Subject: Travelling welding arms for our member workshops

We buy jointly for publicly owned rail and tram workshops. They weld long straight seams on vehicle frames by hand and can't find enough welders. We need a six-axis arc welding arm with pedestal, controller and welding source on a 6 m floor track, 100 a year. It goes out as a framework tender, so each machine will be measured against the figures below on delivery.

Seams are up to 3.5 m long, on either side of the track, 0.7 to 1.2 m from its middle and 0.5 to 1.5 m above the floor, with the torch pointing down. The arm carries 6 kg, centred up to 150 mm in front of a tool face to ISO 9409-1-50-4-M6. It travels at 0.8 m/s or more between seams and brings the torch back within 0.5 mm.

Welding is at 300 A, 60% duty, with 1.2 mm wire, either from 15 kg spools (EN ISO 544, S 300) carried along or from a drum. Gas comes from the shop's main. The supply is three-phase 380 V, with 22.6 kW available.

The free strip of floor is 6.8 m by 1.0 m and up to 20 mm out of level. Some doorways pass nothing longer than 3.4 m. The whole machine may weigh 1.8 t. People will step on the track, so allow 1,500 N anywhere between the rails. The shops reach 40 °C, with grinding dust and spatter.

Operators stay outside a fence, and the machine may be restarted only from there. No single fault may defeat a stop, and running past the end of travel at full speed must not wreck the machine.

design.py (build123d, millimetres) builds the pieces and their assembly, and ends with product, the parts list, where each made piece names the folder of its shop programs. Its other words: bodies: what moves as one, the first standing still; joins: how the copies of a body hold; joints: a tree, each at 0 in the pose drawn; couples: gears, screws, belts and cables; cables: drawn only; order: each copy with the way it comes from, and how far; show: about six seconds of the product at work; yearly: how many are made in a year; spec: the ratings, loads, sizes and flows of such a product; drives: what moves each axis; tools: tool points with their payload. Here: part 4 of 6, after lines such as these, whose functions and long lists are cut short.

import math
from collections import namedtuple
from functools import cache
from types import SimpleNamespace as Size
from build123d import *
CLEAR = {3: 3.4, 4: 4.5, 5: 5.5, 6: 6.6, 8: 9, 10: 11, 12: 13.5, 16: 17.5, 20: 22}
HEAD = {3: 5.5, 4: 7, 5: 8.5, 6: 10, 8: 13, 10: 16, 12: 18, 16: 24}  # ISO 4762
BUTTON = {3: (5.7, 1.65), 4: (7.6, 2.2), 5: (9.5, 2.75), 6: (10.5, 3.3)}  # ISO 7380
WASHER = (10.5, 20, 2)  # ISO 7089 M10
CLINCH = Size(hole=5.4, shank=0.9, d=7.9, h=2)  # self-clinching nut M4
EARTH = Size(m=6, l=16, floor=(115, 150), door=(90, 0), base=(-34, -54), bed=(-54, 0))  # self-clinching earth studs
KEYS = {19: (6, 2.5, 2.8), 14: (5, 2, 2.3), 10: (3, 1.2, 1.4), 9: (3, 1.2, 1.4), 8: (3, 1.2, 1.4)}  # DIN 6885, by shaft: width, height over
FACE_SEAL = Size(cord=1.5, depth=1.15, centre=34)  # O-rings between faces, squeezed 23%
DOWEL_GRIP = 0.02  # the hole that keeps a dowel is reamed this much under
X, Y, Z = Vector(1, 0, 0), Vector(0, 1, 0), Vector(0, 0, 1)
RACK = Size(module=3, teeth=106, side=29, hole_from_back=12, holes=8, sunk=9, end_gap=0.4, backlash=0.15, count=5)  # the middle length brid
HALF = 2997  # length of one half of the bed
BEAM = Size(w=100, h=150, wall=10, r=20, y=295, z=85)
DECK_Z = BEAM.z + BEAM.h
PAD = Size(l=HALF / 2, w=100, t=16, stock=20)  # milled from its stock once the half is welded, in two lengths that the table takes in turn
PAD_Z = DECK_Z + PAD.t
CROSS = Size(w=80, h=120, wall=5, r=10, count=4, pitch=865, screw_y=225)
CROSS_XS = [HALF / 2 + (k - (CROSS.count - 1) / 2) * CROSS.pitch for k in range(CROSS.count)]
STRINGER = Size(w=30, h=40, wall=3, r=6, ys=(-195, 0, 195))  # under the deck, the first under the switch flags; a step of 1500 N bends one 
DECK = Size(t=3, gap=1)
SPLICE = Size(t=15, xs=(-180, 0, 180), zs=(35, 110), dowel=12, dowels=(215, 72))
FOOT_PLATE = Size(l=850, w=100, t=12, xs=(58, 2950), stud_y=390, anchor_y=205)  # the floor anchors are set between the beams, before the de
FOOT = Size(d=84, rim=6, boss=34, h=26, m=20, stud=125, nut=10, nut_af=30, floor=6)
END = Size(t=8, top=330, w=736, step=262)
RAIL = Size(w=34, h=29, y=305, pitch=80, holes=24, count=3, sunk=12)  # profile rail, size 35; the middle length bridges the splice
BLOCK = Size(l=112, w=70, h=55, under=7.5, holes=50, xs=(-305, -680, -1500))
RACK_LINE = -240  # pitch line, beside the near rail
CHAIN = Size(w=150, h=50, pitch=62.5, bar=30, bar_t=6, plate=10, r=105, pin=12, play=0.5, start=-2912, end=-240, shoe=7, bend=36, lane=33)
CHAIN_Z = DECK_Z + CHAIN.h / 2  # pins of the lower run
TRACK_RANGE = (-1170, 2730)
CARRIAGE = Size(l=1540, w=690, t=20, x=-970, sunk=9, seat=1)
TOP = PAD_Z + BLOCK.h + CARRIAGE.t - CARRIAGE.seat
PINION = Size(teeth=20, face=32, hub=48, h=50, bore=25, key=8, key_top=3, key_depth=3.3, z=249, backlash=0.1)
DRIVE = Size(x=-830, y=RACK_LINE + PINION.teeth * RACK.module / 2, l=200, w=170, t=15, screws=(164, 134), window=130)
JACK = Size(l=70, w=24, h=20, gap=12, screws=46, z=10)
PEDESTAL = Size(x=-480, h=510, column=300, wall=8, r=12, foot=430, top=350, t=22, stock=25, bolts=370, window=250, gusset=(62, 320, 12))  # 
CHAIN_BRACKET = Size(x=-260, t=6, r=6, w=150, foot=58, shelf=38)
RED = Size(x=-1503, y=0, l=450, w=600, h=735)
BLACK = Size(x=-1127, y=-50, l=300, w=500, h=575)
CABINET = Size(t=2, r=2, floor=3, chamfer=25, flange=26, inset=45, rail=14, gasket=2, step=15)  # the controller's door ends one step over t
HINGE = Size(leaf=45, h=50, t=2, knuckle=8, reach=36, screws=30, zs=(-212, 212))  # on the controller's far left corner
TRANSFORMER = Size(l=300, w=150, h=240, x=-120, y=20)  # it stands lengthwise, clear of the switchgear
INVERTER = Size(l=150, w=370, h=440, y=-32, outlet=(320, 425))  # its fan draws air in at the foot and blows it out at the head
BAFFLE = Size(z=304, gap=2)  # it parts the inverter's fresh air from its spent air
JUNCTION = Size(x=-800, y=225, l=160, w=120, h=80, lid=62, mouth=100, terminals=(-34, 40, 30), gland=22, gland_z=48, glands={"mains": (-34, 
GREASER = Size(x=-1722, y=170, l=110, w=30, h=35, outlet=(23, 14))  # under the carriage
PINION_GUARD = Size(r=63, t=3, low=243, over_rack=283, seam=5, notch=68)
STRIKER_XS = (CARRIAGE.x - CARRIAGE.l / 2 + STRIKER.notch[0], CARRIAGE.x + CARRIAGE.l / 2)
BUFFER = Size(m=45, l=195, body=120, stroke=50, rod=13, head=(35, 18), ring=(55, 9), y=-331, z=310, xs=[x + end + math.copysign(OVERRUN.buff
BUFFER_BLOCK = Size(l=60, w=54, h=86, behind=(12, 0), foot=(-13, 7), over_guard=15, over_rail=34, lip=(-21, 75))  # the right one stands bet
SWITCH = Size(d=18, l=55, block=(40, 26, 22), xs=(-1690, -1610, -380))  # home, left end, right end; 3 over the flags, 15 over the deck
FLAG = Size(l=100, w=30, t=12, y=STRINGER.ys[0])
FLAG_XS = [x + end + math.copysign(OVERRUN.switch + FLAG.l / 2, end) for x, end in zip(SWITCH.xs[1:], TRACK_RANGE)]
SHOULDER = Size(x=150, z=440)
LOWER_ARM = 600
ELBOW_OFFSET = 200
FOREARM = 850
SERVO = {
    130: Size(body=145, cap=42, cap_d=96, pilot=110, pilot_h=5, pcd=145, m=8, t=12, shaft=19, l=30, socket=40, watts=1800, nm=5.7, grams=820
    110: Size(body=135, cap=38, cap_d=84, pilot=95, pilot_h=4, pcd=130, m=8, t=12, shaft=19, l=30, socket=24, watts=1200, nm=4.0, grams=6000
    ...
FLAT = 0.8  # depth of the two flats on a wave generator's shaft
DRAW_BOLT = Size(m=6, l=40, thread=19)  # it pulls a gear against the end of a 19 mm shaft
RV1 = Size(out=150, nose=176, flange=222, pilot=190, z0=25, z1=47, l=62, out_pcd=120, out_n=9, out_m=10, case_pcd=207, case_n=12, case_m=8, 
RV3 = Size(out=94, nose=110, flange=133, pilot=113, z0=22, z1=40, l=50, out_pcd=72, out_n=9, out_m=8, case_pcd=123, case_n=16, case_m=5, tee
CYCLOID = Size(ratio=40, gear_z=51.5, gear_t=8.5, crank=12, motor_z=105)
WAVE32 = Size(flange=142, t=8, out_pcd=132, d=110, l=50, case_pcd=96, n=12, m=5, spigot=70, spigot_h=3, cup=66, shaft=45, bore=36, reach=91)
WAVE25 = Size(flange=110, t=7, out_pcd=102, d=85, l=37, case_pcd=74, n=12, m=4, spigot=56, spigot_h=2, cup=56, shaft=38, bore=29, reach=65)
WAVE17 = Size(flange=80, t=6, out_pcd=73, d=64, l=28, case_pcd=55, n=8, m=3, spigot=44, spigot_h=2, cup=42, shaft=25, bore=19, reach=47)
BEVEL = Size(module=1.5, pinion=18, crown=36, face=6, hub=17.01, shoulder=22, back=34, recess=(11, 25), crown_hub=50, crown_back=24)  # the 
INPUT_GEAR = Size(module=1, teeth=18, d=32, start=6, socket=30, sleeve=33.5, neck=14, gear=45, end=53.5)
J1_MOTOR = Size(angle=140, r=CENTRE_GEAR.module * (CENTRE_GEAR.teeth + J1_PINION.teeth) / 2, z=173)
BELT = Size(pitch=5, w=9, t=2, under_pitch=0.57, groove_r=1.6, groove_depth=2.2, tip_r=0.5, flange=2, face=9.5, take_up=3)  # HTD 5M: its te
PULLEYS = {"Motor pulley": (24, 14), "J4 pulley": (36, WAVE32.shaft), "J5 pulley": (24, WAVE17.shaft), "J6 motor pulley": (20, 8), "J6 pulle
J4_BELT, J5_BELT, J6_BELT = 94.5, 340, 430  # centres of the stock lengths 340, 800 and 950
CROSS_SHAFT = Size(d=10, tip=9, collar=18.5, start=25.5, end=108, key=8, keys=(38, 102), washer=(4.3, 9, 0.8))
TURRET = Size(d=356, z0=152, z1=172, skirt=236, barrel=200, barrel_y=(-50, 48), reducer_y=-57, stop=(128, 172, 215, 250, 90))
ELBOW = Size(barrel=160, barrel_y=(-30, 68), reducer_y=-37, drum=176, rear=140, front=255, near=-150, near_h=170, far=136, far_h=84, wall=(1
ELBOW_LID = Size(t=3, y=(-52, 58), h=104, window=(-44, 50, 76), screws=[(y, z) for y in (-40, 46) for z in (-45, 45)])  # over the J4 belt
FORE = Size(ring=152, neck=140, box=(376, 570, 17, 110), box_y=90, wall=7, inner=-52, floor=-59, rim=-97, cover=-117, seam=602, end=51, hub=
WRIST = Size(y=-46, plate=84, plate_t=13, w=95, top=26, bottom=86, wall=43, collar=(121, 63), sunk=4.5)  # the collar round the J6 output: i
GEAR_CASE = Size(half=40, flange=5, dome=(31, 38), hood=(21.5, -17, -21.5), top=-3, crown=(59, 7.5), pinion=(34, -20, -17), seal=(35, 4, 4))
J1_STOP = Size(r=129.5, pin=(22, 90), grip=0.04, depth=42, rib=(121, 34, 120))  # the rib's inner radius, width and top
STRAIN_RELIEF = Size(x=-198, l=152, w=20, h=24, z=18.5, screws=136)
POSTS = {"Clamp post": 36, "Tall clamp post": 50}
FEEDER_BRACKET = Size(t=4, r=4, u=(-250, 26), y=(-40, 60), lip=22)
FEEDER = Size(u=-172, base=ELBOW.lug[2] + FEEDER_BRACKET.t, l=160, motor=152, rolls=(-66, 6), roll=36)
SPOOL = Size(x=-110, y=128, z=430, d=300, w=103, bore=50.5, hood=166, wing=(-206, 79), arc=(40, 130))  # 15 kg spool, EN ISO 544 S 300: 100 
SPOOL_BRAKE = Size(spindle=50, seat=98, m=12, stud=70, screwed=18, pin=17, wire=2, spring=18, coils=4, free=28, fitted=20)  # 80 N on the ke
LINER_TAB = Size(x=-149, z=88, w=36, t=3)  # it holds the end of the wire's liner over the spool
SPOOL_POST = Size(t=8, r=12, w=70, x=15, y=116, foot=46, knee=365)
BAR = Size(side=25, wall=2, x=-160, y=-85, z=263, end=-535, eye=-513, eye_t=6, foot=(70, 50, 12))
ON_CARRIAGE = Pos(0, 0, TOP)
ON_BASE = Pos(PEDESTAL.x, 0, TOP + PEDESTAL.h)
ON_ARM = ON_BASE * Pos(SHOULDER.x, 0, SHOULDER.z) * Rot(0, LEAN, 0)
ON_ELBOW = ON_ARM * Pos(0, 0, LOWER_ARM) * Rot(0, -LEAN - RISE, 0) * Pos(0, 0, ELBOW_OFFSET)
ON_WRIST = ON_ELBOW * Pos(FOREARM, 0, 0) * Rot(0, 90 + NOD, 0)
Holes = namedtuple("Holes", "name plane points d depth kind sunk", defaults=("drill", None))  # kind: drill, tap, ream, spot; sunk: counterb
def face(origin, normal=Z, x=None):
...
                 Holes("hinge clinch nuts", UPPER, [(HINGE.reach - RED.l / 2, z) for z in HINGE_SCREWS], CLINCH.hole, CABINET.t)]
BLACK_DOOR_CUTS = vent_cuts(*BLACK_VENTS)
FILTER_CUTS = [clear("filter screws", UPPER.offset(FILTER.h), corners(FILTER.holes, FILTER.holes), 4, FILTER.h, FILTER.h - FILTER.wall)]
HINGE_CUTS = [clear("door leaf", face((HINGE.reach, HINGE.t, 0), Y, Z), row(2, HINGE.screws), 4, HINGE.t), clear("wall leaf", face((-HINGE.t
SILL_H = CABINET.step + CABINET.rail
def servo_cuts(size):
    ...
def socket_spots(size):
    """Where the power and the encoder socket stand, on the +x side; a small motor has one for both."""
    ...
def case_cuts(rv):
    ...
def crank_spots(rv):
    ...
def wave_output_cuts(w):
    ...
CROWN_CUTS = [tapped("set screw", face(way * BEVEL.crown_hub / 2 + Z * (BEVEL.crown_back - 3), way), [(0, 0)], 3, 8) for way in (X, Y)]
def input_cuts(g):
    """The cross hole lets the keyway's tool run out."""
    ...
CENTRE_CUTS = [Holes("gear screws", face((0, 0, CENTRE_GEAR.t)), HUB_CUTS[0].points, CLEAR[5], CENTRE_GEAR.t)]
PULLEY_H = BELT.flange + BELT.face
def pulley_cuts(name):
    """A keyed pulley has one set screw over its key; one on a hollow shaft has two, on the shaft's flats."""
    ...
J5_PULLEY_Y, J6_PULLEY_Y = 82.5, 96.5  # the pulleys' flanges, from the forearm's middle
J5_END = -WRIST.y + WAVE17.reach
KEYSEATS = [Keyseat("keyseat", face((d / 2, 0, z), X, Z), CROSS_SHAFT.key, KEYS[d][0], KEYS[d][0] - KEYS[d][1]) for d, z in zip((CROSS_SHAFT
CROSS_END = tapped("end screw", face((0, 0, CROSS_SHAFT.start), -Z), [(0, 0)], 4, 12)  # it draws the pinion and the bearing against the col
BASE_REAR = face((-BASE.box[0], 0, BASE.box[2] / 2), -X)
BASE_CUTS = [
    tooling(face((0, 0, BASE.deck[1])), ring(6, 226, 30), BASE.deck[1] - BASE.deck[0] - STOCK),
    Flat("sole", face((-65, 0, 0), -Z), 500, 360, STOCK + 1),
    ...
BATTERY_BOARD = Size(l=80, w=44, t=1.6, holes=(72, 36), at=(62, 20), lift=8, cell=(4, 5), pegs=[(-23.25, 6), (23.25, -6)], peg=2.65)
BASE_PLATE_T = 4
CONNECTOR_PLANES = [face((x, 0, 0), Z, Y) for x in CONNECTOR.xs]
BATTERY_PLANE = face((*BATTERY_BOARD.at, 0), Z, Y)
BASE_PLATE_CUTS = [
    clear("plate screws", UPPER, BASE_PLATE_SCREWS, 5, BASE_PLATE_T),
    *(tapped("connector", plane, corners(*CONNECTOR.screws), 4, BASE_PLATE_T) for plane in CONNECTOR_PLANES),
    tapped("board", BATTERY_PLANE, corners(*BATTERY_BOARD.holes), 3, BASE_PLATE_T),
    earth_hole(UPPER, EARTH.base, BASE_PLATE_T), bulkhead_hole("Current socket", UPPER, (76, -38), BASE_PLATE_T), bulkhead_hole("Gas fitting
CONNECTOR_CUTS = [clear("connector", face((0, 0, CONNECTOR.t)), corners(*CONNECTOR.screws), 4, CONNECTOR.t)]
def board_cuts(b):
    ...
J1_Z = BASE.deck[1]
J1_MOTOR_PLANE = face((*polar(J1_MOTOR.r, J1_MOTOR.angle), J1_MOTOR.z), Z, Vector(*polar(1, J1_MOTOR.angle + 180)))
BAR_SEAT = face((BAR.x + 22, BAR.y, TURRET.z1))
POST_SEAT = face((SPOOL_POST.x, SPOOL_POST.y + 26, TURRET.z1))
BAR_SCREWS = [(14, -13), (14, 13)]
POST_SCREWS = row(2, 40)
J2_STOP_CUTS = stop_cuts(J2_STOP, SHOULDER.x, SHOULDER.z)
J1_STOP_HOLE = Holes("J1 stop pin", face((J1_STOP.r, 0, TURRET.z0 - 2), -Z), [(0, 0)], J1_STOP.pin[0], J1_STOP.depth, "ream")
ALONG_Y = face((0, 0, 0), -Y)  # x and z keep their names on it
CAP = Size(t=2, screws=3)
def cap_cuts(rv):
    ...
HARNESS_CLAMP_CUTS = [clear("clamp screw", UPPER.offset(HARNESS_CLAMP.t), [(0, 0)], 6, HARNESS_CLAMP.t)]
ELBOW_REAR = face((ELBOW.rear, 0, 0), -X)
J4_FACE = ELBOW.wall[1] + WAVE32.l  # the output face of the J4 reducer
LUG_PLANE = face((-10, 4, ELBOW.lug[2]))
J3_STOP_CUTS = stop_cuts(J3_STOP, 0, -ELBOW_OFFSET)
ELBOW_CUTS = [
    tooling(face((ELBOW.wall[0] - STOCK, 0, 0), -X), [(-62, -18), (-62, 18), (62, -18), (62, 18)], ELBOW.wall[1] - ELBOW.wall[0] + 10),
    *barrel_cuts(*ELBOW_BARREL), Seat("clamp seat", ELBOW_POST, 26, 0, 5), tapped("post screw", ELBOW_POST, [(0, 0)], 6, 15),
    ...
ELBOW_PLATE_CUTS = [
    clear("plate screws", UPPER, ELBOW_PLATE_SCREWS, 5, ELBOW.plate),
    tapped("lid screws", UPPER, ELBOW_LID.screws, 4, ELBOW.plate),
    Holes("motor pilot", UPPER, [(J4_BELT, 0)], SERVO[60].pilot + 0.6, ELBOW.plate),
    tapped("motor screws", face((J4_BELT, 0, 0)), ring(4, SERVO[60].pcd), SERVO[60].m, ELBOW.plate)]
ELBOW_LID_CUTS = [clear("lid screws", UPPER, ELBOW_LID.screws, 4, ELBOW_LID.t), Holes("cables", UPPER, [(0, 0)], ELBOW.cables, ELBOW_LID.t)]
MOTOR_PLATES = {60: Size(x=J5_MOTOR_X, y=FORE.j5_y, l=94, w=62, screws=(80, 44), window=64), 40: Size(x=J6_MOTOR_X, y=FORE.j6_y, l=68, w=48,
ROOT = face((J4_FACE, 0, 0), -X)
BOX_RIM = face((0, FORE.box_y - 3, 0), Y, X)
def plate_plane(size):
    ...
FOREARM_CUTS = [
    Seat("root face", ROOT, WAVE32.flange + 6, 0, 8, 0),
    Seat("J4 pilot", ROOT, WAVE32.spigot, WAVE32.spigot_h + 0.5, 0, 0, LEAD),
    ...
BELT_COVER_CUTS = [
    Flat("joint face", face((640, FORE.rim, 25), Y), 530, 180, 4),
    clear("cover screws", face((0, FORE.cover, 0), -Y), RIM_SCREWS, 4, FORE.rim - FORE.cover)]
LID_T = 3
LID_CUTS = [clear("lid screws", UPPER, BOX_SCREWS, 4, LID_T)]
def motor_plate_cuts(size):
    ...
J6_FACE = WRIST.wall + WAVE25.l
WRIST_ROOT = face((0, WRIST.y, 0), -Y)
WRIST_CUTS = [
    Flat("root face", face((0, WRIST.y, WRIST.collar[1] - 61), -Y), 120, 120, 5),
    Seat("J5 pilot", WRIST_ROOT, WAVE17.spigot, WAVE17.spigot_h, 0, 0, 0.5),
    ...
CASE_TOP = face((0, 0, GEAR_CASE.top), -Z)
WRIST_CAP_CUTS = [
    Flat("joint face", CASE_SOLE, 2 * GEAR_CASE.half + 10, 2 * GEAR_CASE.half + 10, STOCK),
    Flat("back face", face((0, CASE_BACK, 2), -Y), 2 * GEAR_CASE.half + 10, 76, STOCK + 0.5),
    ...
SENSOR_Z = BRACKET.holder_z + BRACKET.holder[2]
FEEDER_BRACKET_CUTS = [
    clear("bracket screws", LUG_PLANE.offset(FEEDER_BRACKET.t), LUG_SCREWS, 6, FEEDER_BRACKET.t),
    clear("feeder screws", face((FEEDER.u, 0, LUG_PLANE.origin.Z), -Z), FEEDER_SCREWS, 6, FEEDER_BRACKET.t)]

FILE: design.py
def make_feeder_bracket():
    b, z = FEEDER_BRACKET, LUG_PLANE.origin.Z
    line = [(b.y[0] - 8, z + b.lip), (b.y[0] - 8, z), (b.y[1], z)]
    return bent([(y, v) for y, v in line], b.t, b.r, b.u[1] - b.u[0], FEEDER_BRACKET_CUTS, Plane.YZ.offset(sum(b.u) / 2))


POST_Z = POST_SEAT.origin.Z
SPINDLE_SCREWS = row(2, 30)
SPOOL_POST_CUTS = [
    clear("post screws", POST_SEAT.offset(SPOOL_POST.t), POST_SCREWS, 8, SPOOL_POST.t),
    clear("spindle screws", face((SPOOL.x, SPOOL_POST.y, SPOOL.z), -Y), SPINDLE_SCREWS, 8, SPOOL_POST.t)]


def make_spool_post():
    p = SPOOL_POST
    half, top = p.w / 2, SPOOL.z + p.w / 2
    outline = [(p.x - half, POST_Z), (p.x + half, POST_Z), (p.x + half, p.knee + 30, 40), (p.x - half - 10, top, 40), (SPOOL.x - half, top, 20), (SPOOL.x - half, top - p.w, 20), (p.x - half - 30, top - p.w, 20), (p.x - half, p.knee, 20)]
    with BuildPart() as post:
        add(bent([(p.y, top + 1), (p.y, POST_Z), (p.y + p.foot, POST_Z)], p.t, p.r, 400, plane=Plane.YZ))
        with BuildSketch(Plane.XZ):
            add(rounded(outline))
        extrude(amount=-p.y - p.foot, mode=Mode.INTERSECT)
        machine(SPOOL_POST_CUTS)
    return post.part


COLLAR = SPOOL.y - SPOOL_POST.y - SPOOL_POST.t
SPINDLE_L = COLLAR + SPOOL_BRAKE.seat
SPINDLE_R = SPOOL_BRAKE.spindle / 2
SPINDLE_PROFILE = [(0, 0), (32, 0), (32, COLLAR), (SPINDLE_R, COLLAR), (SPINDLE_R, SPINDLE_L - 8), (SPINDLE_R - 2, SPINDLE_L), (0, SPINDLE_L)]
SPINDLE_CUTS = [tapped("spindle screws", face((0, 0, 0), -Z), SPINDLE_SCREWS, 8, 24), tapped("brake stud", face((0, 0, SPINDLE_L)), [(0, 0)], SPOOL_BRAKE.m, SPOOL_BRAKE.screwed + 6),
                Holes("keeper pin", face((0, 0, SPINDLE_L)), [(SPOOL_BRAKE.pin, 0)], 6 - DOWEL_GRIP, 11, "ream")]
KEEPER_T = 3
KEEPER_CUTS = [Holes("brake stud", UPPER, [(0, 0)], SPOOL_BRAKE.m + 0.5, KEEPER_T), Holes("keeper pin", UPPER, SPINDLE_CUTS[2].points, CLEAR[6], KEEPER_T)]


def make_spool_spindle():
    """It is shorter than the narrowest spool, so that only the spring presses the keeper."""
    return turned(SPINDLE_PROFILE, SPINDLE_CUTS)


def make_spool_keeper():
    """The pin keeps it from turning with the spool."""
    return plate(disc(90), KEEPER_T, KEEPER_CUTS)


def make_brake_spring():
    b = SPOOL_BRAKE
    return make_ring(b.spring - 2 * b.wire, b.spring, b.fitted)


def make_wing_nut():
    """DIN 315"""
    m = SPOOL_BRAKE.m
    wing = [(0.9 * m, 0.47 * m), (1.9 * m, 1.2 * m), (2.5 * m, 2.3 * m), (1.7 * m, 2.6 * m), (0.7 * m, 1.3 * m)]
    with BuildPart() as nut:
        add(spun([(m / 2, 0), (m, 0), (0.8 * m, 1.3 * m), (m / 2, 1.3 * m)]))
        with BuildSketch(Plane.XZ):
            add([rounded([(side * x, z) for x, z in wing]) for side in (-1, 1)])
        extrude(amount=0.2 * m, both=True)
    return nut.part


def make_wire_spool():
    s = SPOOL
    r = s.d / 2
    return turned([(s.bore / 2, 0), (r, 0), (r, 5), (r - 30, 5), (r - 30, s.w - 5), (r, s.w - 5), (r, s.w), (s.bore / 2, s.w)])


GUARD_T = 2
HOOD_W = SPOOL.w + 12
SPOOL_GUARD_CUTS = [clear("spindle screws", UPPER, SPINDLE_SCREWS, 8, GUARD_T)]


def make_spool_guard():
    s = SPOOL
    right, left = polar(s.hood, s.arc[0]), polar(s.hood, s.arc[1])
    with BuildSketch() as outline:
        with BuildLine():
            Polyline(left, s.wing, (-34, -26), (34, -26), right)
            RadiusArc(right, left, -s.hood)
        make_face()
    return plate(outline.sketch, GUARD_T, SPOOL_GUARD_CUTS)


LINER_Y = SPOOL.y + SPOOL.w / 2 - SPOOL_POST.y  # from the guard to the spool's middle
LINER_TAB_CUTS = [bulkhead_hole("Liner coupling", UPPER, (0, LINER_Y), LINER_TAB.t)]


def make_liner_tab():
    half = LINER_TAB.w / 2
    return plate(rounded([(-half, 0), (half, 0), (half, LINER_Y + half, 8), (-half, LINER_Y + half, 8)]), LINER_TAB.t, LINER_TAB_CUTS)


def make_spool_hood():
    s = SPOOL
    with BuildPart() as hood:
        with BuildSketch(Plane.XZ):
            add(oblong(s.hood - GUARD_T, s.hood, 0, HOOD_W))
        revolve(axis=Axis.Z, revolution_arc=s.arc[1] - s.arc[0])
    return hood.part


BAR_FOOT_CUTS = [clear("bar screws", UPPER, BAR_SCREWS, 8, BAR.foot[2])]
BAR_RISE = BAR.z - BAR_SEAT.origin.Z - BAR.foot[2]


def make_bar_foot():
    return plate(centred(*BAR.foot[:2], 4), BAR.foot[2], BAR_FOOT_CUTS)


def mitred(length):
    """Square tube along x from 0, its far end cut at 45 degrees."""
    half = BAR.side / 2
    with BuildPart() as piece:
        with BuildSketch(Plane.YZ):
            RectangleRounded(BAR.side, BAR.side, 2 * BAR.wall)
            RectangleRounded(BAR.side - 2 * BAR.wall, BAR.side - 2 * BAR.wall, BAR.wall, mode=Mode.SUBTRACT)
        extrude(amount=length + half)
        split(bisect_by=Plane((length, 0, 0), z_dir=(-1, 1, 0)))
    return piece.part


def make_bar_post():
    return mitred(BAR_RISE)


def make_conduit_bar():
    return mitred(BAR.x - BAR.end)


def make_conduit_eye():
    return plate(oblong(-26, 26, 0, 66, 5) - Pos(0, 36) * centred(16, 36, 7), BAR.eye_t)


# ================================================================ standard parts
def make_screw(kind, m, length):
    """ISO 4762 cap screw, ISO 7380 button head or ISO 4026 set screw."""
    tip = [(0, -length), (m * 0.4, -length), (m / 2, min(0.12 * m, 0.6) - length), (m / 2, 0)]
    if kind == "ISO4762":
        head, top = [(HEAD[m] / 2, 0), (HEAD[m] / 2, 0.9 * m), (HEAD[m] * 0.45, m), (0, m)], m
    elif kind == "ISO7380":
        d, top = BUTTON[m]
        head = [(d / 2, 0), (d / 2, 0.15 * top), (0.45 * d, 0.4 * top), (0.22 * d, top), (0, top)]
    else:
        head, top = [(0, 0)], 0
    with BuildPart() as screw:
        add(spun(tip + head))
        with BuildSketch(Plane.XY.offset(top)):
            RegularPolygon({"ISO4762": 0.4, "ISO7380": 0.3, "ISO4026": 0.25}[kind] * m, 6, major_radius=False)
        extrude(amount=-0.55 * (top or min(m, length)), mode=Mode.SUBTRACT)
    return screw.part


def make_nut(m, across, h):
    with BuildPart() as nut:
        with BuildSketch():
            RegularPolygon(across / 2, 6, major_radius=False)
            Circle(m / 2, mode=Mode.SUBTRACT)
        extrude(amount=h)
    return nut.part


def make_clinch_nut():
    c = CLINCH
    return turned([(2, -c.shank), (c.hole / 2, -c.shank), (c.hole / 2, 0), (c.d / 2, 0), (c.d / 2, c.h), (2, c.h)])


def make_earth_stud():
    return turned([(0, 0), (EARTH.m / 2, 0), (EARTH.m / 2, EARTH.l - 0.6), (EARTH.m / 2 - 0.6, EARTH.l), (0, EARTH.l)])


def make_rod(m, length):
    return turned([(0, -length), (m / 2 - 0.6, -length), (m / 2, 0.6 - length), (m / 2, 0), (0, 0)])


def make_dowel(d, length):
    return turned([(0, 0), (0.4 * d, 0), (d / 2, d / 10), (d / 2, length - d / 10), (0.4 * d, length), (0, length)])


def make_ring(bore, d, width):
    return turned([(bore / 2, 0), (d / 2, 0), (d / 2, width), (bore / 2, width)])


def make_o_ring(bore, cord):
    with BuildPart() as seal:
        Torus((bore + cord) / 2, cord / 2)
    return seal.part


# ================================================================ where each copy goes, in the order of assembly
PLACES, BODIES, JOINS, SCREWS, STUDS = {}, {"bed": []}, [], {}, {}
KINDS = {"ISO4762": "Screw", "ISO7380": "Button screw", "ISO4026": "Set screw"}
UP, DOWN = (0, 0, 1), (0, 0, -1)
# All screws and set screws of the drives and the arm go in with medium threadlocker.


def point(frame, *xyz):
    return [round(v, 3) for v in (frame * Pos(*xyz)).position]


def heading(frame, way=UP):
    return [round(v, 6) for v in (frame * Pos(*way)).position - frame.position]


def copy(piece, body, spot):
    PLACES.setdefault(piece, []).append(spot)
    BODIES.setdefault(body, []).append(f"{piece}-{len(PLACES[piece])}")
    return BODIES[body][-1]


def last(piece, back=0):
    return f"{piece}-{len(PLACES[piece]) - back}"


def put(piece, body, spots, way=UP, travel=150, **joined):
    """A step: copies of one piece. weld=, press= and so on name the copies that each is joined to."""
    names = [copy(piece, body, spot) for spot in (spots if isinstance(spots, list) else [spots])]
    JOINS.extend([name, other, kind] for kind, others in joined.items() for name in names for other in others)
    return {"put": names, "from": list(way), "travel": travel}


def unit(parts, way=UP, travel=150):
    """A step: the parts of one bought unit, each as (piece, body, place)."""
    return {"put": [copy(*part) for part in parts], "from": list(way), "travel": travel}


def aside(name, steps, way=UP, travel=300, **path):
    return [{"group": name, "steps": flat(steps)}, {"put": ["@" + name], **(path or {"from": list(way), "travel": travel})}]


def flat(steps):
    return [s for step in steps for s in (flat(step) if isinstance(step, list) else [step])]


def joined(a, b, kind):
    JOINS.append([a, b, kind])
    return []


def spots_of(frame, holes, lift=0):
    return [frame * holes.plane.location * Pos(x, y, lift - (holes.sunk[1] if holes.sunk else 0)) for x, y in holes.points]


def screws(m, length, body, frame, holes, lift=0, kind="ISO4762", count=None):
    """A step: a screw in each of the holes, its head lifted by what lies between."""
    piece, spots = f"{KINDS[kind]} M{m}x{length}", spots_of(frame, holes, lift)[:count]
    SCREWS[piece] = (kind, m, length)
    return put(piece, body, spots, heading(spots[0]), length + 2 * m)


def buttons(*args, **more):
    return screws(*args, kind="ISO7380", **more)


def set_screws(m, length, body, frame, holes, shaft_r):
    """Their tips bear on the shaft."""
    return screws(m, length, body, frame, holes, shaft_r + length - holes.plane.origin.dot(holes.plane.z_dir), "ISO4026")


def servo(size, body, rotor_body, frame, rotor_frame):
    parts = [(f"Motor {size} {part}", body, frame) for part in ("stator", "brake", "encoder")] + [(f"Motor {size} rotor", rotor_body, rotor_frame)]
    return unit(parts + [(f"Motor {size} socket", body, frame * face(spot, X).location) for spot in socket_spots(size)], heading(frame), 250)


FLIP = Rot(180, 0, 0)


def earth_stud(piece, body, frame, cuts, upward=False):
    """Its head lies flush in the sheet; the nut draws the wire's lug onto bare metal."""
    hole = named(cuts, "earth stud")
    at = STUDS[piece] = spots_of(frame, hole, -hole.depth)[0] if upward else spots_of(frame, hole)[0] * FLIP
    return [put("Earth stud", body, at, heading(at, DOWN), 30, press=[piece + "-1"]), put("Nut M6", body, at * Pos(0, 0, hole.depth), heading(at), 20)]


def bulkhead(name, body, frame, cuts):
    """It goes through its hole, and its nut follows from behind."""
    hole = named(cuts, name)
    (at,) = spots_of(frame, hole)
    return [put(name, body, at, heading(at), 40), put(name + " nut", body, at * Pos(0, 0, -hole.depth) * FLIP, heading(at, DOWN), 60)]


def face_seal(body, frame, bore, way):
    """An O-ring in its recess, whose floor is the frame's z = 0."""
    return put(f"O-ring {bore}", body, frame * Pos(0, 0, FACE_SEAL.depth / 2), way, 20)


def bed_half(side):
    x = side * HALF / 2
    near, far = Pos(x, -BEAM.y, 0) * Rot(0, 0, 180), Pos(x, BEAM.y, 0)
    mid = Pos(0, 0, BEAM.z + BEAM.h / 2)
    feet = [Pos(side * fx, y, 0) for fx in FOOT_PLATE.xs for y in (-FOOT_PLATE.stud_y, FOOT_PLATE.stud_y)]
    splice, end = (face((side * x, 0, z), X * side, Y * side).location for x, z in ((SPLICE.t, BEAM.z), (HALF + END.t, 0)))
    steps = [put("Beam", "bed", [near * mid, far * mid])]
    beams = [last("Beam", 1), last("Beam")]
    return steps + [
        put("Cross member", "bed", [Pos(side * cx, 0, DECK_Z - DECK.t - CROSS.h / 2) * Rot(0, 0, 90) for cx in CROSS_XS], weld=beams),
        [put("Stringer", "bed", [Pos(side * (cx + CROSS.pitch / 2), y, STRINGER_Z) for y in STRINGER.ys], weld=[last("Cross member", CROSS.count - k - n) for n in (1, 2)]) for k, cx in enumerate(CROSS_XS[:-1])],
        put("Deck ledge", "bed", Pos(side * (HALF - STRINGER.w / 2), 0, STRINGER_Z) * Rot(0, 0, 90), weld=beams),
        put("Splice plate", "bed", splice, (-side, 0, 0), weld=beams),
        [put(pad_name(side, rack, k), "bed", Pos(side * (k - 0.5) * PAD.l, 0, PAD_Z) * at, weld=[beam]) for rack, at, beam in zip((True, False), (near, far), beams) for k in (0, 1)],
        put("Foot plate", "bed", [Pos(side * fx, 0, BEAM.z) for fx in FOOT_PLATE.xs], DOWN, weld=beams),
        put("End plate" if side > 0 else "Left end plate", "bed", end, (side, 0, 0), weld=beams),
        put("Buffer block", "bed", Pos(BUFFER.xs[side > 0] + side * (BUFFER.l - BUFFER_BLOCK.l / 2 - BUFFER_BLOCK.behind[side > 0]), BUFFER.y, PAD_Z), weld=[pad_name(side, True, 1) + "-1"]),
        put("Dowel 12x30", "bed", spots_of(splice, SPLICE_CUTS[1], -2 * SPLICE.t), (-side, 0, 0), 30, press=[last("Splice plate")]),
        aside(f"feet {side:+}", [
            put("Foot stud", "bed", [foot * Pos(0, 0, FOOT.floor + FOOT.stud) for foot in feet]),
            put("Foot nut", "bed", [foot * Pos(0, 0, BEAM.z - FOOT_PLATE.t - FOOT.nut) for foot in feet]),
            put("Foot pad", "bed", feet, DOWN)], DOWN),
        put("Foot nut", "bed", [foot * Pos(0, 0, BEAM.z) for foot in feet], UP, 60)]


def deck(piece, side):
    steps = [put(piece, "bed", Pos(side * HALF / 2, 0, DECK_Z)), put("Switch flag", "bed", Pos(FLAG_XS[side > 0], FLAG.y, DECK_Z + FLAG.t), weld=[piece + "-1"])]
    if side < 0:
        nuts = [spot * FLIP for spot in spots_of(PLACES[piece][0], named(ANCHOR_DECK_CUTS, "chain"), -DECK.t)]
        steps += [put("Fixed end", "bed", FIXED_END_AT), screws(6, 16, "bed", FIXED_END_AT, FIXED_END_CUTS[0]), put("Nut M6", "bed", nuts, DOWN, 30)]
    return aside(piece.lower(), steps) + [buttons(5, 8, "bed", PLACES[piece][0], DECK_CUTS[0])]


def rails(*xs):
    """The near ones are pushed against the rib; the far ones are set parallel by running the carriage along."""
    spots = [Pos(x, y, PAD_Z) for x in xs for y in (-RAIL.y, RAIL.y)]
    return [*({"put": [copy("Rail", "bed", spot)], "path": [[0, 0, PAD.stock - PAD.t + 0.5], [0, 20, 0], [0, 0, 150]]} for spot in spots), *(screws(8, 30, "bed", spot, RAIL_CUTS[0]) for spot in spots)]


def buffer(side):
    at = face((BUFFER.xs[side > 0] + side * BUFFER.l, BUFFER.y, BUFFER.z), X * -side).location
    way = heading(at)
    return [unit([("Buffer", "bed", at), ("Buffer ram", "bed", at)], way, 80), put("Buffer ring", "bed", at * Pos(0, 0, BUFFER_BLOCK.behind[side > 0] + BUFFER_BLOCK.l), way, 150)]


def link_body(k):
    """The self-supporting upper run rides as one with the carriage, and the far end of the lower run lies still"""
    return "bed" if k < LYING[0] else "carriage" if k > HANGING[0] else f"link {k + 1}"


def chain():
    names = [copy("Chain link", link_body(k), spot) for k, spot in enumerate(LINKS)]
    return [{"put": names[k::2], "in_place": "opened"} for k in (0, 1)]  # the chain comes snapped together, and is laid in whole


def loop(travel):
    """The links that are off both runs."""
    return [k for k, angle in enumerate(chain_headings(travel)) if 0 < angle < 180]


LINKS = [Pos(x, 0, z) * Rot(0, -angle, 0) for (x, z), angle in zip(chain_pins(0), chain_headings(0))]
LYING, HANGING = range(loop(TRACK_RANGE[0])[0], loop(0)[0] + 1), loop(0)[:0:-1]
LINK_PINS = {**{k: (k, k - 1) for k in LYING}, **{k: (k + 1, k + 1) for k in HANGING}}  # link: its pin, and the link that it turns on
FIXED_END_AT, MOVING_END_AT = Pos(CHAIN.start, 0, CHAIN_Z), Pos(CHAIN.end, 0, CHAIN_Z + 2 * CHAIN.r)
LEFT_END = face((-HALF - END.t, 0, 0), -X, -Y).location
SUPPLY_AT = LEFT_END * SUPPLY_PLANE.location
SPLICE_FACE = face((SPLICE.t, 0, BEAM.z), X).location
CARRIAGE_AT = ON_CARRIAGE * Pos(CARRIAGE.x, 0, 0)
GUARDS = [Pos(x, side * (BEAM.y + BEAM.w / 2), 0) * Rot(0, 0, 90 - 90 * side) for side in (-1, 1) for x in GUARD_XS]
BED_STEPS = [
    aside("left half", bed_half(-1)), aside("right half", bed_half(1), (1, 0, 0)),
    screws(12, 45, "bed", SPLICE_FACE, SPLICE_CUTS[0]),
    put("Splice nut", "bed", [spot * FLIP for spot in spots_of(SPLICE_FACE, SPLICE_CUTS[0], -2 * SPLICE.t)], (-1, 0, 0), 30),
    earth_stud("Left end plate", "bed", LEFT_END, SUPPLY_CUTS, True), [bulkhead(name, "bed", LEFT_END, SUPPLY_CUTS) for name in ("Gas fitting", "Station socket")],
    put("Box bush", "bed", SUPPLY_AT, (-1, 0, 0), 40, press=["Left end plate-1"]), put("Junction box", "bed", SUPPLY_AT, (-1, 0, 0)), screws(6, 12, "bed", SUPPLY_AT, JUNCTION_EARS),
    deck("Anchor deck", -1), deck("Deck", 1),
    [put("Rack", "bed", Pos(x, RACK_LINE, PAD_Z)) for x in RACK_XS],
    [screws(8, 30, "bed", spot, RACK_CUTS[0]) for spot in PLACES["Rack"]],
    rails(*RAIL_XS[:-1]),
    [put("Runner block", "carriage", [Pos(x, y, PAD_Z) for y in (-RAIL.y, RAIL.y)], (1, 0, 0), RAIL_LENGTH / 2 + BLOCK.l - x) for x in BLOCK.xs[::-1]],
    rails(RAIL_XS[-1]), buffer(-1), buffer(1),
    chain(), {"put": [copy("Moving end", "carriage", MOVING_END_AT)], "in_place": "opened"}]

DRIVE_AT = ON_CARRIAGE * Pos(DRIVE.x, DRIVE.y, DRIVE.t)

RACK_GAP = round(DRIVE.x / (math.pi * RACK.module)) * math.pi * RACK.module
PINION_AT = Pos(DRIVE.x, DRIVE.y, PINION.z) * Rot(0, 0, math.degrees((RACK_GAP - DRIVE.x) / (DRIVE.y - RACK_LINE)) - 90)
TRACK_MOTOR = DRIVE_AT * Pos(0, 0, GEARBOX_H)
JACK_AT = ON_CARRIAGE * Pos(DRIVE.x, JACK_Y, JACK.h)
SWITCHES = [ON_CARRIAGE * Pos(x, FLAG.y, -CARRIAGE.t) * FLIP for x in SWITCH.xs]
CLIPS = [Pos(x, y, TRAY_TOP) * Rot(0, 0, way) * FLIP for x, y, way in CLIP_SPOTS]
BRACKET_AT = ON_CARRIAGE * Pos(CHAIN_BRACKET.x, 0, 0)
PEDESTAL_AT = ON_CARRIAGE * Pos(PEDESTAL.x, 0, PEDESTAL.t)
JUNCTION_AT, GREASER_AT = ON_CARRIAGE * Pos(JUNCTION.x, JUNCTION.y, 0), ON_CARRIAGE * face((GREASER.x, GREASER.y, -CARRIAGE.t), -Z, Y).location
CARRIAGE_STEPS = [
    aside("carriage", [put("Carriage", "carriage", CARRIAGE_AT), put("Limit switch", "carriage", SWITCHES, DOWN), [screws(6, 12, "carriage", spot, SWITCH_EARS) for spot in SWITCHES],
                       put("Grease distributor", "carriage", GREASER_AT, DOWN), screws(6, 12, "carriage", GREASER_AT, GREASER_EARS),
                       put("Cable tray", "carriage", Location(), DOWN), buttons(5, 8, "carriage", Location(), TRAY_CUTS[0]),
                       put("Lead clip", "carriage", CLIPS, DOWN, 20), [buttons(4, 8, "carriage", spot, CLIP_CUTS[0]) for spot in CLIPS]], path=[[-120, 0, 0], [0, 0, 300]]),
    screws(8, 20, "carriage", CARRIAGE_AT, CARRIAGE_CUTS[0]),
    [put("Striker", "carriage", Pos(x, BUFFER.y, PAD_Z + BLOCK.h) * Rot(0, 0, 90 - 90 * side), (side, 0, 0), 60) for x, side in zip(STRIKER_XS, (-1, 1))],
    screws(8, 20, "carriage", CARRIAGE_AT, named(CARRIAGE_CUTS, "striker screws")),
    aside("track drive", [
        put("Drive plate", "carriage", DRIVE_AT),
        put("Pinion guard", "carriage", Pos(DRIVE.x, DRIVE.y, PINION_GUARD.low) * Rot(0, 0, PINION_GUARD.seam - 90), DOWN, weld=["Drive plate-1"]),
        unit([("Gearbox case", "carriage", DRIVE_AT), ("Gearbox adaptor", "carriage", DRIVE_AT), ("Gearbox output", "pinion", PINION_AT * Pos(0, 0, TOP + DRIVE.t - PINION.z)), ("Gearbox input", "track rotor", DRIVE_AT)]),
        screws(10, 30, "carriage", DRIVE_AT * FLIP, DRIVE_PLATE_CUTS[1], DRIVE.t),
        put("Track pinion", "pinion", PINION_AT, DOWN, 70),
        set_screws(6, 8, "pinion", PINION_AT, PINION_CUTS[0], PINION.bore / 2 + PINION.key_top)]),
    put("Washer", "carriage", spots_of(DRIVE_AT, DRIVE_PLATE_CUTS[2]), UP, 20), screws(10, 35, "carriage", DRIVE_AT, DRIVE_PLATE_CUTS[2], WASHER[2]),
    put("Jack block", "carriage", JACK_AT), screws(8, 35, "carriage", JACK_AT, JACK_CUTS[0]),
    screws(8, 45, "carriage", JACK_AT, JACK_CUTS[1], 45 - JACK.w - JACK.gap, "ISO4026"), put("Lock nut", "carriage", spots_of(JACK_AT, JACK_CUTS[1]), (0, 1, 0), 20),
    servo(130, "carriage", "track rotor", TRACK_MOTOR, TRACK_MOTOR), joined("Gearbox input-1", "Motor 130 rotor-1", "clamp"),
    screws(8, 25, "carriage", TRACK_MOTOR, servo_cuts(130)), {**screws(5, 16, "track rotor", DRIVE_AT, CLAMP_CUTS[0]), "travel": 85},
    put("Chain bracket", "carriage", BRACKET_AT, (-1, 0, 0)),
    screws(6, 14, "carriage", MOVING_END_AT, MOVING_END_CUTS[0]), screws(8, 20, "carriage", BRACKET_AT, CHAIN_BRACKET_CUTS[0]),
    [put(piece, "carriage", spot, UP, 40, press=["Carriage-1"]) for piece, spot in zip(("Harness grommet", "Box bush"), spots_of(CARRIAGE_AT, CARRIAGE_WINDOWS[1]))],
    put("Junction box", "carriage", JUNCTION_AT), screws(6, 12, "carriage", JUNCTION_AT, JUNCTION_EARS),
    put("Dowel 10x30", "carriage", spots_of(CARRIAGE_AT, CARRIAGE_CUTS[2], -15), UP, 40, press=["Carriage-1"]),
    aside("pedestal", [
        put("Pedestal foot", "carriage", PEDESTAL_AT),
        put("Pedestal column", "carriage", PEDESTAL_AT * Pos(0, 0, COLUMN_H / 2) * Rot(0, 90, 0), weld=["Pedestal foot-1"]),
        put("Gusset", "carriage", [PEDESTAL_AT * Rot(0, 0, 90 * k) * face((PEDESTAL.column / 2, -PEDESTAL.gusset[2] / 2, 0), -Y).location for k in range(4)], weld=["Pedestal foot-1", "Pedestal column-1"]),
        put("Pedestal top", "carriage", ON_BASE, weld=["Pedestal column-1"])]),
    screws(16, 40, "carriage", PEDESTAL_AT, PEDESTAL_FOOT_CUTS[0]),
    put("Dowel 8x20", "carriage", spots_of(ON_BASE, PEDESTAL_TOP_CUTS[1], -11), UP, 30, press=["Pedestal top-1"])]


def clinch_nuts(piece, frame, cuts):
    """They are pressed in from behind."""
    return [put("Clinch nut", "carriage", [spot * FLIP for spot in spots_of(frame, holes, -CABINET.t)], heading(frame * holes.plane.location, DOWN), 10, press=[piece]) for holes in cuts if holes.d == CLINCH.hole]


def shell(name, c, inner=None):
    """The inner plate goes in before the second wall closes the shell."""
    at = ON_CARRIAGE * Pos(c.x, c.y, 0)
    front, side = name + " front-1", name + " side-1"
    return [put(name + " front", "carriage", at), clinch_nuts(front, at, wall_cuts(c, 1)), put(inner, "carriage", at * Pos(0, 0, BAFFLE.z), (-1, 0, 0), weld=[front]) if inner else [],
            put(name + " side", "carriage", at, (-1, 0, 0), weld=[front, *[f"{inner}-1"] * bool(inner)]), clinch_nuts(side, at, wall_cuts(c, -1)),
            put(name + " floor", "carriage", at * Pos(0, 0, CABINET.floor), DOWN, weld=[front, side]), earth_stud(name + " floor", "carriage", at * Pos(0, 0, CABINET.floor), floor_cuts(c), True),
            put(name + " roof", "carriage", at * Pos(0, 0, c.h), weld=[front, side])]


def door_fittings(name, c, at, cuts, fan, vent):
    filters = [at * Pos(*spot, 0) for spot in (fan, vent)]
    return [earth_stud(name, "carriage", at, door_cuts(c)), clinch_nuts(name + "-1", at, cuts),
            put("Fan", "carriage", at * Pos(*fan, -CABINET.t), (0, -1, 0)), buttons(4, 10, "carriage", at, named(cuts, "fan screws")),
            put("Air filter", "carriage", filters, FAR, 30), [buttons(4, 12, "carriage", spot, FILTER_CUTS[0]) for spot in filters]]


def door_switch(knob, contacts, spots):
    return [put(contacts, "carriage", spots, (0, -1, 0), 30), put(knob, "carriage", spots, FAR, 30)]


def wired_board(piece, b, body, frame):
    spacers = [frame * Pos(x, y, 0) for x, y in corners(*b.holes)]
    return [put("Board spacer", body, spacers, heading(frame), 20), put(piece, body, frame * Pos(0, 0, b.lift), heading(frame), 60), buttons(3, 6, body, frame * Pos(0, 0, b.lift), board_cuts(b))]


RED_AT, BLACK_AT = ON_CARRIAGE * Pos(RED.x, RED.y, 0), ON_CARRIAGE * Pos(BLACK.x, BLACK.y, 0)
RED_DOOR, BLACK_DOOR = RED_AT * door_plane(RED, -CABINET.gasket).location, BLACK_AT * door_plane(BLACK).location
UNIT_PLACES = {name: [RED_AT * PANEL_PLANE.location * Pos(x, y, 0) for x, y in size[3]] for name, size in UNITS.items()}
TRANSFORMER_AT, INVERTER_AT = RED_AT * Pos(TRANSFORMER.x, TRANSFORMER.y, CABINET.floor) * Rot(0, 0, 90), BLACK_AT * Pos(0, INVERTER.y, CABINET.floor)
(STOP_AT,), (MAIN_AT,), (RELEASE_AT,) = (spots_of(RED_DOOR, named(RED_DOOR_CUTS, name)) for name in ("stop button", "main switch", "brake release"))
TERMINALS_AT = RED_AT * TERMINAL_PLANE.location
LINTEL_TOP = RED.h - CABINET.chamfer + CABINET.t * (1 - math.sqrt(2))  # up against the roof's skirt
SILL_AT, LINTEL_AT = (RED_AT * face((0, RED.w / 2 - CABINET.t, z), Y).location for z in (SILL_H / 2, LINTEL_TOP - CABINET.rail / 2))
HINGES = [RED_AT * Pos(HINGE_CORNER + Z * z) for z in HINGE.zs]
FAR = (0, 1, 0)
CABINET_STEPS = [
    aside("controller shell", [
        shell("Controller", RED), put("Door sill", "carriage", SILL_AT, FAR, 30, weld=["Controller floor-1"]), put("Door rail", "carriage", LINTEL_AT, DOWN, 30, weld=["Controller roof-1"]),
        put("Panel boss", "carriage", spots_of(RED_AT, PANEL_CUTS[2], -PANEL.t - PANEL.boss[1]), FAR, 100, weld=["Controller front-1"]),
        put("Panel boss", "carriage", spots_of(RED_AT, TERMINAL_PANEL_CUTS[1], -PANEL.t - PANEL.boss[1]), (-1, 0, 0), 100, weld=["Controller front-1"])]),
    screws(8, 16, "carriage", RED_AT * Pos(0, 0, CABINET.floor), floor_cuts(RED)[0]), put("Controller grommet", "carriage", RED_AT * Pos(*CABINET_ENTRY, CABINET.floor), UP, 40, press=["Carriage-1"]),
    aside("fitted panel", [
        put("Mounting panel", "carriage", RED_AT), [[put(name, "carriage", spots, FAR, 200), *(screws(5, 8, "carriage", spot, UNIT_EARS[name]) for spot in spots)] for name, spots in UNIT_PLACES.items()],
        wired_board("Stop board", STOP_BOARD, "carriage", RED_AT * STOP_BOARD_PLANE.location)], FAR, RED.w),
    screws(8, 16, "carriage", RED_AT, PANEL_CUTS[2]),
    aside("terminal panel", [put("Terminal panel", "carriage", RED_AT), put("Terminal strip", "carriage", TERMINALS_AT, (-1, 0, 0)), screws(5, 6, "carriage", TERMINALS_AT, TERMINAL_EARS)], path=[[-30, 0, 0], [0, RED.w, 0]]),
    screws(8, 16, "carriage", RED_AT, TERMINAL_PANEL_CUTS[1]),
    {"put": [copy("Transformer", "carriage", TRANSFORMER_AT)], "path": [[0, 0, SILL_H + 10], [0, RED.w, 0]]},
    {"put": screws(8, 20, "carriage", TRANSFORMER_AT, TRANSFORMER_EARS)["put"], "path": [[0, 0, TRANSFORMER.h + 30], [0, RED.w, 0]]},
    aside("controller door", [
        put("Controller door", "carriage", RED_DOOR), door_fittings("Controller door", RED, RED_DOOR, RED_DOOR_CUTS, *RED_VENTS),
        put("Door gasket", "carriage", RED_DOOR * Pos(0, 0, -CABINET.t), (0, -1, 0), 80, glue=["Controller door-1"]),
        door_switch("Stop button", "Stop contacts", STOP_AT), door_switch("Main switch", "Main contacts", MAIN_AT), door_switch("Push button", "Push contacts", RELEASE_AT)], FAR),
    buttons(4, 10, "carriage", RED_DOOR, door_cuts(RED)[0]),
    put("Door hinge", "carriage", HINGES, (-0.6, 0.8, 0), 60), [buttons(4, 8, "carriage", spot, holes) for spot in HINGES for holes in HINGE_CUTS],
    aside("welder shell", shell("Welder", BLACK, "Baffle")),
    screws(8, 16, "carriage", BLACK_AT * Pos(0, 0, CABINET.floor), floor_cuts(BLACK)[0]),
    put("Inverter", "carriage", INVERTER_AT, FAR, 500), screws(8, 20, "carriage", INVERTER_AT, INVERTER_EARS),
    put("Welder grommet", "carriage", BLACK_AT * Pos(*CABINET_ENTRY, CABINET.floor), UP, 40, press=["Carriage-1"]),
    aside("welder door", [
        put("Welder door", "carriage", BLACK_DOOR), put("Door shelf", "carriage", BLACK_AT * Pos(0, BLACK.w / 2 - CABINET.t, BAFFLE.z), (0, -1, 0), 30, weld=["Welder door-1"]),
        door_fittings("Welder door", BLACK, BLACK_DOOR, BLACK_DOOR_CUTS, *BLACK_VENTS)], FAR),
    buttons(4, 8, "carriage", BLACK_DOOR, door_cuts(BLACK)[0])]


def cycloid_joint(name, rv, housing, case_at, carrier_at, lengths):
    """The reducer goes into its housing; its carrier belongs to the lower arm."""
    cranks = [carrier_at * Pos(x, y, 0) * Rot(0, 0, 120 * k + 180 / rv.teeth * (1 - rv.teeth % 2)) for k, (x, y) in enumerate(crank_spots(rv))]
    out = heading(case_at, DOWN)
    return [unit([(f"{name} case", housing, case_at), (f"{name} seal", housing, case_at), (f"{name} O-ring", housing, case_at * Pos(0, 0, rv.z1 + 4)), (f"{name} carrier", "lower arm", carrier_at),
                  *((f"{name} crank", f"{name} crank {k + 1}", spot) for k, spot in enumerate(cranks))], out),
            screws(rv.case_m, lengths, housing, case_at, case_cuts(rv))]


def geared_motor(name, size, housing, piece, g, frame, rotor_frame, length):
    return [face_seal(housing, frame * Pos(0, 0, -FACE_SEAL.depth), SERVO[size].pilot + 2, heading(frame))] + aside(name + " motor", [servo(size, housing, name + " rotor", frame, rotor_frame), put(piece, name + " rotor", rotor_frame * FLIP, heading(frame, DOWN), 60),
                                   screws(DRAW_BOLT.m, DRAW_BOLT.l, name + " rotor", rotor_frame * FLIP, input_cuts(g)[0])], heading(frame), 120) + [
        screws(SERVO[size].m, length, housing, frame, servo_cuts(size))]


def plugs(body, frame, cuts):
    """They go in with thread sealant."""
    return [put("Grease plug", body, spots_of(frame, holes), heading(frame * holes.plane.location), 20) for holes in cuts if "plug" in holes.name]


def pulley(piece, body, frame, way):
    bore = PULLEYS[piece][1]
    tip = bore / 2 + (KEYS[bore][1] if bore in KEYS else -FLAT)
    return [put(piece, body, frame, way, 40), *(set_screws(holes.d, 4, body, frame, holes, tip) for holes in pulley_cuts(piece))]


def shaft_key(seat):
    at = CROSS_AT * seat.plane.offset(-seat.depth).location
    return put("Shaft key", "cross shaft", at, heading(at), 10)


def belt_motor(name, size, body, piece, frame, reach):
    """A motor with its pulley, whose flange lies reach from the motor's flange; a negative reach turns the pulley round."""
    at = frame * Pos(0, 0, -abs(reach)) * (FLIP if reach < 0 else Location())
    return [servo(size, body, name + " rotor", frame, frame), screws(SERVO[size].m, SERVO[size].t + 5, body, frame, servo_cuts(size)), pulley(piece, name + " rotor", at, heading(frame, DOWN))]


def belt(name, body, frame):
    return {"put": [copy(name, body, frame)], "in_place": "wound"}


def wave_unit(size, name, case_body, out_body, case_at, out_at):
    return unit([(f"Wave {size} case", case_body, case_at), (f"Wave {size} output", out_body, out_at), (f"Wave {size} generator", name + " input", case_at)], heading(case_at))


def bearing(name, inner, outer, frame, way):
    return unit([(f"Bearing {name} inner", inner, frame), (f"Bearing {name} outer", outer, frame)], way, 60)


J1_AT = ON_BASE * Pos(0, 0, J1_Z)
CENTRE_AT = J1_AT * Rot(0, 0, J1_MOTOR.angle)
J1_MOTOR_AT = ON_BASE * J1_MOTOR_PLANE.location
J2_CASE, J2_CARRIER = ON_BASE * face((SHOULDER.x, TURRET.reducer_y, SHOULDER.z), Y).location, ON_ARM * face((0, TURRET.reducer_y, 0), Y).location
J3_CASE, J3_CARRIER = ON_ELBOW * face((0, ELBOW.reducer_y, -ELBOW_OFFSET), Y).location, ON_ARM * face((0, ELBOW.reducer_y, LOWER_ARM), Y).location
BEHIND = Pos(0, 0, CYCLOID.motor_z)
J2_MOTOR, J3_MOTOR = J2_CASE * BEHIND * Rot(0, 0, 90), J3_CASE * BEHIND * Rot(0, 0, -90)
J4_AT = ON_ELBOW * ROOT.location
J4_PLATE = ON_ELBOW * ELBOW_REAR.offset(ELBOW.plate).location
J4_MOTOR = J4_PLATE * Pos(J4_BELT, 0, 0)
J4_PULLEY = J4_AT * Pos(0, 0, WAVE32.reach - PULLEY_H - 1)
J4_MOTOR_PULLEY_X = J4_FACE - WAVE32.reach + 1 - BELT.flange  # the two pulleys' flanges leave the belt their whole face
J4_LID = J4_PLATE * Pos(0, 0, ELBOW_LID.t)
J5_CASE, J5_OUT = ON_ELBOW * face((FOREARM, WRIST.y, 0), -Y).location, ON_WRIST * WRIST_ROOT.location
J6_AT = ON_WRIST * face((0, 0, J6_FACE), -Z).location
CROSS_AT = ON_WRIST * ALONG_Y.location
BASE_PLATE_AT = ON_BASE * BASE_REAR.offset(BASE_PLATE_T).location * Rot(0, 0, 180)
CONNECTORS = [BASE_PLATE_AT * plane.location for plane in CONNECTOR_PLANES]
BATTERY_AT = BASE_PLATE_AT * BATTERY_PLANE.offset(-BASE_PLATE_T).location * FLIP
SENSOR_AT = ON_WRIST * Pos(0, 0, SENSOR_Z)
FEEDER_AT = ON_ELBOW * Pos(FEEDER.u, 0, 0)
SPINDLE_AT = ON_BASE * face((SPOOL.x, SPOOL_POST.y + SPOOL_POST.t, SPOOL.z), Y).location
GUARD_AT = ON_BASE * face((SPOOL.x, SPOOL_POST.y - GUARD_T, SPOOL.z), -Y).location
KEEPER_AT = SPINDLE_AT * Pos(0, 0, COLLAR + SPOOL.w + KEEPER_T)
LINER_AT = ON_BASE * Pos(SPOOL.x + LINER_TAB.x, SPOOL_POST.y, SPOOL.z + LINER_TAB.z)
BAR_AT = ON_BASE * BAR_SEAT.offset(BAR.foot[2]).location
NEAR, AHEAD, BACK, TOOLWARD = (0, -1, 0), heading(ON_ELBOW, X), heading(ON_ELBOW, -X), heading(ON_WRIST)


def dampers(piece, body, frame, cuts):
    return [put(piece, body, frame * holes.plane.location, heading(frame * holes.plane.location), 30) for holes in cuts]


def clamped(post, length, body, frame):
    """A post with its clamp, which reaches out along the frame's x."""
    top = frame * Pos(0, 0, POSTS[post])
    return [put(post, body, frame, heading(frame), 60), put("Harness clamp", body, top, heading(frame), 60), screws(6, length, body, top, HARNESS_CLAMP_CUTS[0])]


def wrist_motor(name, size, piece, pulley_y):
    seat = ON_ELBOW * plate_plane(size).location
    plate_at, motor_at = seat * Pos(0, 0, FORE.plate), seat * FLIP
    return aside(name + " motor", [put(f"Motor plate {size}", "forearm", plate_at), belt_motor(name, size, "forearm", piece, motor_at, pulley_y + MOTOR_PLATES[size].y + PULLEY_H + BELT.flange)], NEAR, 200) + [
        screws(4, 12, "forearm", plate_at, motor_plate_cuts(size)[2])]


def belt_frame(size, y):
    x = MOTOR_PLATES[size].x
    return ON_ELBOW * face((x, -y, FORE.motor_v), -Y, Vector(FOREARM - x, 0, -FORE.motor_v)).location


def wrist_steps():
    return [
        put("Wrist", "wrist", ON_WRIST),
        aside("J6 unit", [
            put("Tool flange", "flange", ON_WRIST), put("J6 cable tube", "flange", ON_WRIST * CASE_TOP.offset(-GEAR_CASE.seal[1]).location * FLIP, heading(ON_WRIST, DOWN), 40, press=["Tool flange-1"]),
            wave_unit(25, "J6", "wrist", "flange", J6_AT, J6_AT), screws(4, 16, "flange", J6_AT, wave_output_cuts(WAVE25))], TOOLWARD, 120),
        screws(4, 20, "wrist", ON_WRIST, named(WRIST_CUTS, "J6 case screws")),
        put("Bevel crown", "J6 input", ON_WRIST, heading(ON_WRIST, DOWN), 60), [set_screws(3, 5, "J6 input", ON_WRIST, holes, WAVE25.shaft / 2 - FLAT) for holes in CROWN_CUTS],
        aside("cross shaft", [
            put("Bevel pinion", "cross shaft", CROSS_AT), bearing("6003", "cross shaft", "wrist", CROSS_AT * Pos(0, 0, BEVEL.back), NEAR), joined("Bearing 6003 inner-1", "Bevel pinion-1", "press"),
            aside("keyed shaft", [put("Cross shaft", "cross shaft", CROSS_AT), shaft_key(KEYSEATS[0])], NEAR, 50),
            put("Washer M4", "cross shaft", CROSS_AT * Pos(0, 0, BEVEL.recess[1]) * FLIP, FAR, 20),
            buttons(4, 10, "cross shaft", CROSS_AT, CROSS_END, CROSS_SHAFT.start - BEVEL.recess[1] + CROSS_SHAFT.washer[2])], NEAR, 60),
        joined("Bearing 6003 outer-1", "Wrist-1", "press"),
        aside("J5 unit", [  # on the bench, the hollow shaft stands on a sleeve that passes the output's bore, and the bearing is pressed in by its outer ring, to the depth gauged on the cross shaft's shoulder
            wave_unit(17, "J5", "forearm", "wrist", J5_CASE, J5_OUT),
            bearing("6800", "cross shaft", "J5 input", CROSS_AT * Pos(0, 0, J5_END - 5), NEAR), joined("Bearing 6800 outer-1", "Wave 17 generator-1", "press")], NEAR, 150),
        joined("Bearing 6800 inner-1", "Cross shaft-1", "press"),  # by its inner ring, with the pinion's face backed through the open gear case
        screws(3, 12, "wrist", J5_OUT, wave_output_cuts(WAVE17)),
        pulley("J5 pulley", "J5 input", ON_ELBOW * face((FOREARM, -J5_PULLEY_Y, 0), -Y).location, NEAR),
        shaft_key(KEYSEATS[1]), pulley("J6 pulley", "cross shaft", CROSS_AT * Pos(0, 0, J6_PULLEY_Y), NEAR),
        put("Wrist cap", "wrist", ON_WRIST, heading(ON_WRIST, DOWN), 80), screws(3, 12, "wrist", ON_WRIST, named(WRIST_CAP_CUTS, "cap screws")),
        put("Wrist seal", "wrist", ON_WRIST * CASE_TOP.offset(-sum(GEAR_CASE.seal[1:])).location, heading(ON_WRIST, DOWN), 40, press=["Wrist cap-1"]),
        put("Cable mouth", "wrist", ON_WRIST * CASE_TOP.location * FLIP, heading(ON_WRIST, DOWN), 40, press=["Wrist cap-1"]), plugs("wrist", ON_WRIST, WRIST_CAP_CUTS)]

def forearm_steps():
    lid = ON_ELBOW * BOX_RIM.offset(LID_T).location
    return [
        put("Forearm", "forearm", ON_ELBOW),
        put("J4 cable tube", "forearm", ON_ELBOW * named(FOREARM_CUTS, "tube seat").plane.offset(-named(FOREARM_CUTS, "tube seat").depth).location, BACK, 40, press=["Forearm-1"]),
        wave_unit(32, "J4", "elbow", "forearm", J4_AT, J4_AT), screws(5, 16, "forearm", J4_AT, wave_output_cuts(WAVE32)),
        pulley("J4 pulley", "J4 input", J4_PULLEY, BACK),
        aside("wrist", wrist_steps(), FAR, 120), screws(3, 12, "forearm", ON_ELBOW, named(FOREARM_CUTS, "J5 case screws")),
        wrist_motor("J5", 60, "Motor pulley", J5_PULLEY_Y), belt("J5 belt", "forearm", belt_frame(60, J5_PULLEY_Y)),
        wrist_motor("J6", 40, "J6 motor pulley", J6_PULLEY_Y), belt("J6 belt", "forearm", belt_frame(40, J6_PULLEY_Y)),
        put("Belt cover", "forearm", ON_ELBOW, NEAR), buttons(4, 30, "forearm", ON_ELBOW, BELT_COVER_CUTS[1]),
        put("Motor lid", "forearm", lid, FAR), buttons(4, 10, "forearm", lid, LID_CUTS[0])]


def elbow_steps():
    return [
        put("Elbow", "elbow", ON_ELBOW), cycloid_joint("J3", RV3, "elbow", J3_CASE, J3_CARRIER, 30),
        geared_motor("J3", 80, "elbow", "Input gear", INPUT_GEAR, J3_MOTOR, J3_CARRIER * BEHIND, 16),
        plugs("elbow", ON_ELBOW, ELBOW_CUTS), buttons(6, 8, "elbow", ON_ELBOW, named(ELBOW_CUTS, "side holes")), screws(8, 12, "elbow", ON_ELBOW, named(ELBOW_CUTS, "lifting eye")),  # these blank the threads
        dampers("J3 damper", "elbow", ON_ELBOW, J3_STOP_CUTS),
        aside("forearm", forearm_steps(), AHEAD, 200), screws(5, 25, "elbow", ON_ELBOW, named(ELBOW_CUTS, "J4 case screws")),
        aside("J4 motor", [put("Elbow plate", "elbow", J4_PLATE), belt_motor("J4", 60, "elbow", "Motor pulley", J4_MOTOR, ELBOW.rear - ELBOW.plate - J4_MOTOR_PULLEY_X)], BACK, 60),
        belt("J4 belt", "elbow", J4_PULLEY * Pos(J4_BELT, 0, 0) * Rot(0, 0, 180)),
        screws(5, 16, "elbow", J4_PLATE, ELBOW_PLATE_CUTS[0]),
        put("Elbow lid", "elbow", J4_LID, BACK, 40), buttons(4, 8, "elbow", J4_LID, ELBOW_LID_CUTS[0]), put("Elbow bush", "elbow", J4_LID, BACK, 20, press=["Elbow lid-1"])]


def capped(piece, cuts, rv, length):
    cap = ON_ARM * named(cuts, "cap seat").plane.offset(CAP.t).location
    return [screws(rv.out_m, length, "lower arm", ON_ARM, named(cuts, "output screws")), put(piece, "lower arm", cap, NEAR), buttons(4, 10, "lower arm", cap, cap_cuts(rv)[0])]


ARM_STEPS = aside("arm", [
    put("Base", "carriage", ON_BASE),
    put("Strain relief", "carriage", ON_BASE * Pos(STRAIN_RELIEF.x, 0, 0), (-1, 0, 0)), screws(5, 20, "carriage", ON_BASE, named(BASE_CUTS, "strain relief")),
    aside("turret", [
        put("Turret", "turret", ON_BASE), put("Shaft seal", "turret", ON_BASE * Pos(0, 0, TURRET.z0), DOWN, 100, press=["Turret-1"]),
        put("J1 stop pin", "turret", ON_BASE * J1_STOP_HOLE.plane.offset(-J1_STOP.depth).location, DOWN, 110, press=["Turret-1"]), dampers("J2 damper", "turret", ON_BASE, J2_STOP_CUTS),
        aside("J1 reducer", [
            unit([("J1 case", "turret", J1_AT), ("J1 seal", "turret", J1_AT), ("J1 O-ring", "turret", J1_AT * Pos(0, 0, RV1.z1 + 4)), ("J1 carrier", "carriage", J1_AT), ("J1 input shaft", "J1 input", CENTRE_AT)]),
            put("J1 cable tube", "carriage", J1_AT, DOWN, 140, press=["J1 carrier-1"]), put("J1 liner", "carriage", J1_AT, UP, 140, press=["J1 cable tube-1"]),
            put("Centre gear", "J1 input", CENTRE_AT * Pos(0, 0, RV1.hub_z)), screws(5, 25, "J1 input", CENTRE_AT * Pos(0, 0, RV1.hub_z), CENTRE_CUTS[0])], DOWN, 150),
        screws(8, 35, "turret", J1_AT, case_cuts(RV1))]),
    screws(10, 30, "carriage", ON_BASE, named(BASE_CUTS, "output screws")),
    aside("connector plate", [
        put("Connector plate", "carriage", BASE_PLATE_AT), earth_stud("Connector plate", "carriage", BASE_PLATE_AT, BASE_PLATE_CUTS),
        put("Base connector", "carriage", CONNECTORS, (-1, 0, 0)), [screws(4, 8, "carriage", spot, CONNECTOR_CUTS[0]) for spot in CONNECTORS],
        [bulkhead(name, "carriage", BASE_PLATE_AT, BASE_PLATE_CUTS) for name in ("Current socket", "Gas fitting")], wired_board("Battery board", BATTERY_BOARD, "carriage", BATTERY_AT)], (-1, 0, 0), 80),
    buttons(5, 12, "carriage", BASE_PLATE_AT, BASE_PLATE_CUTS[0]),
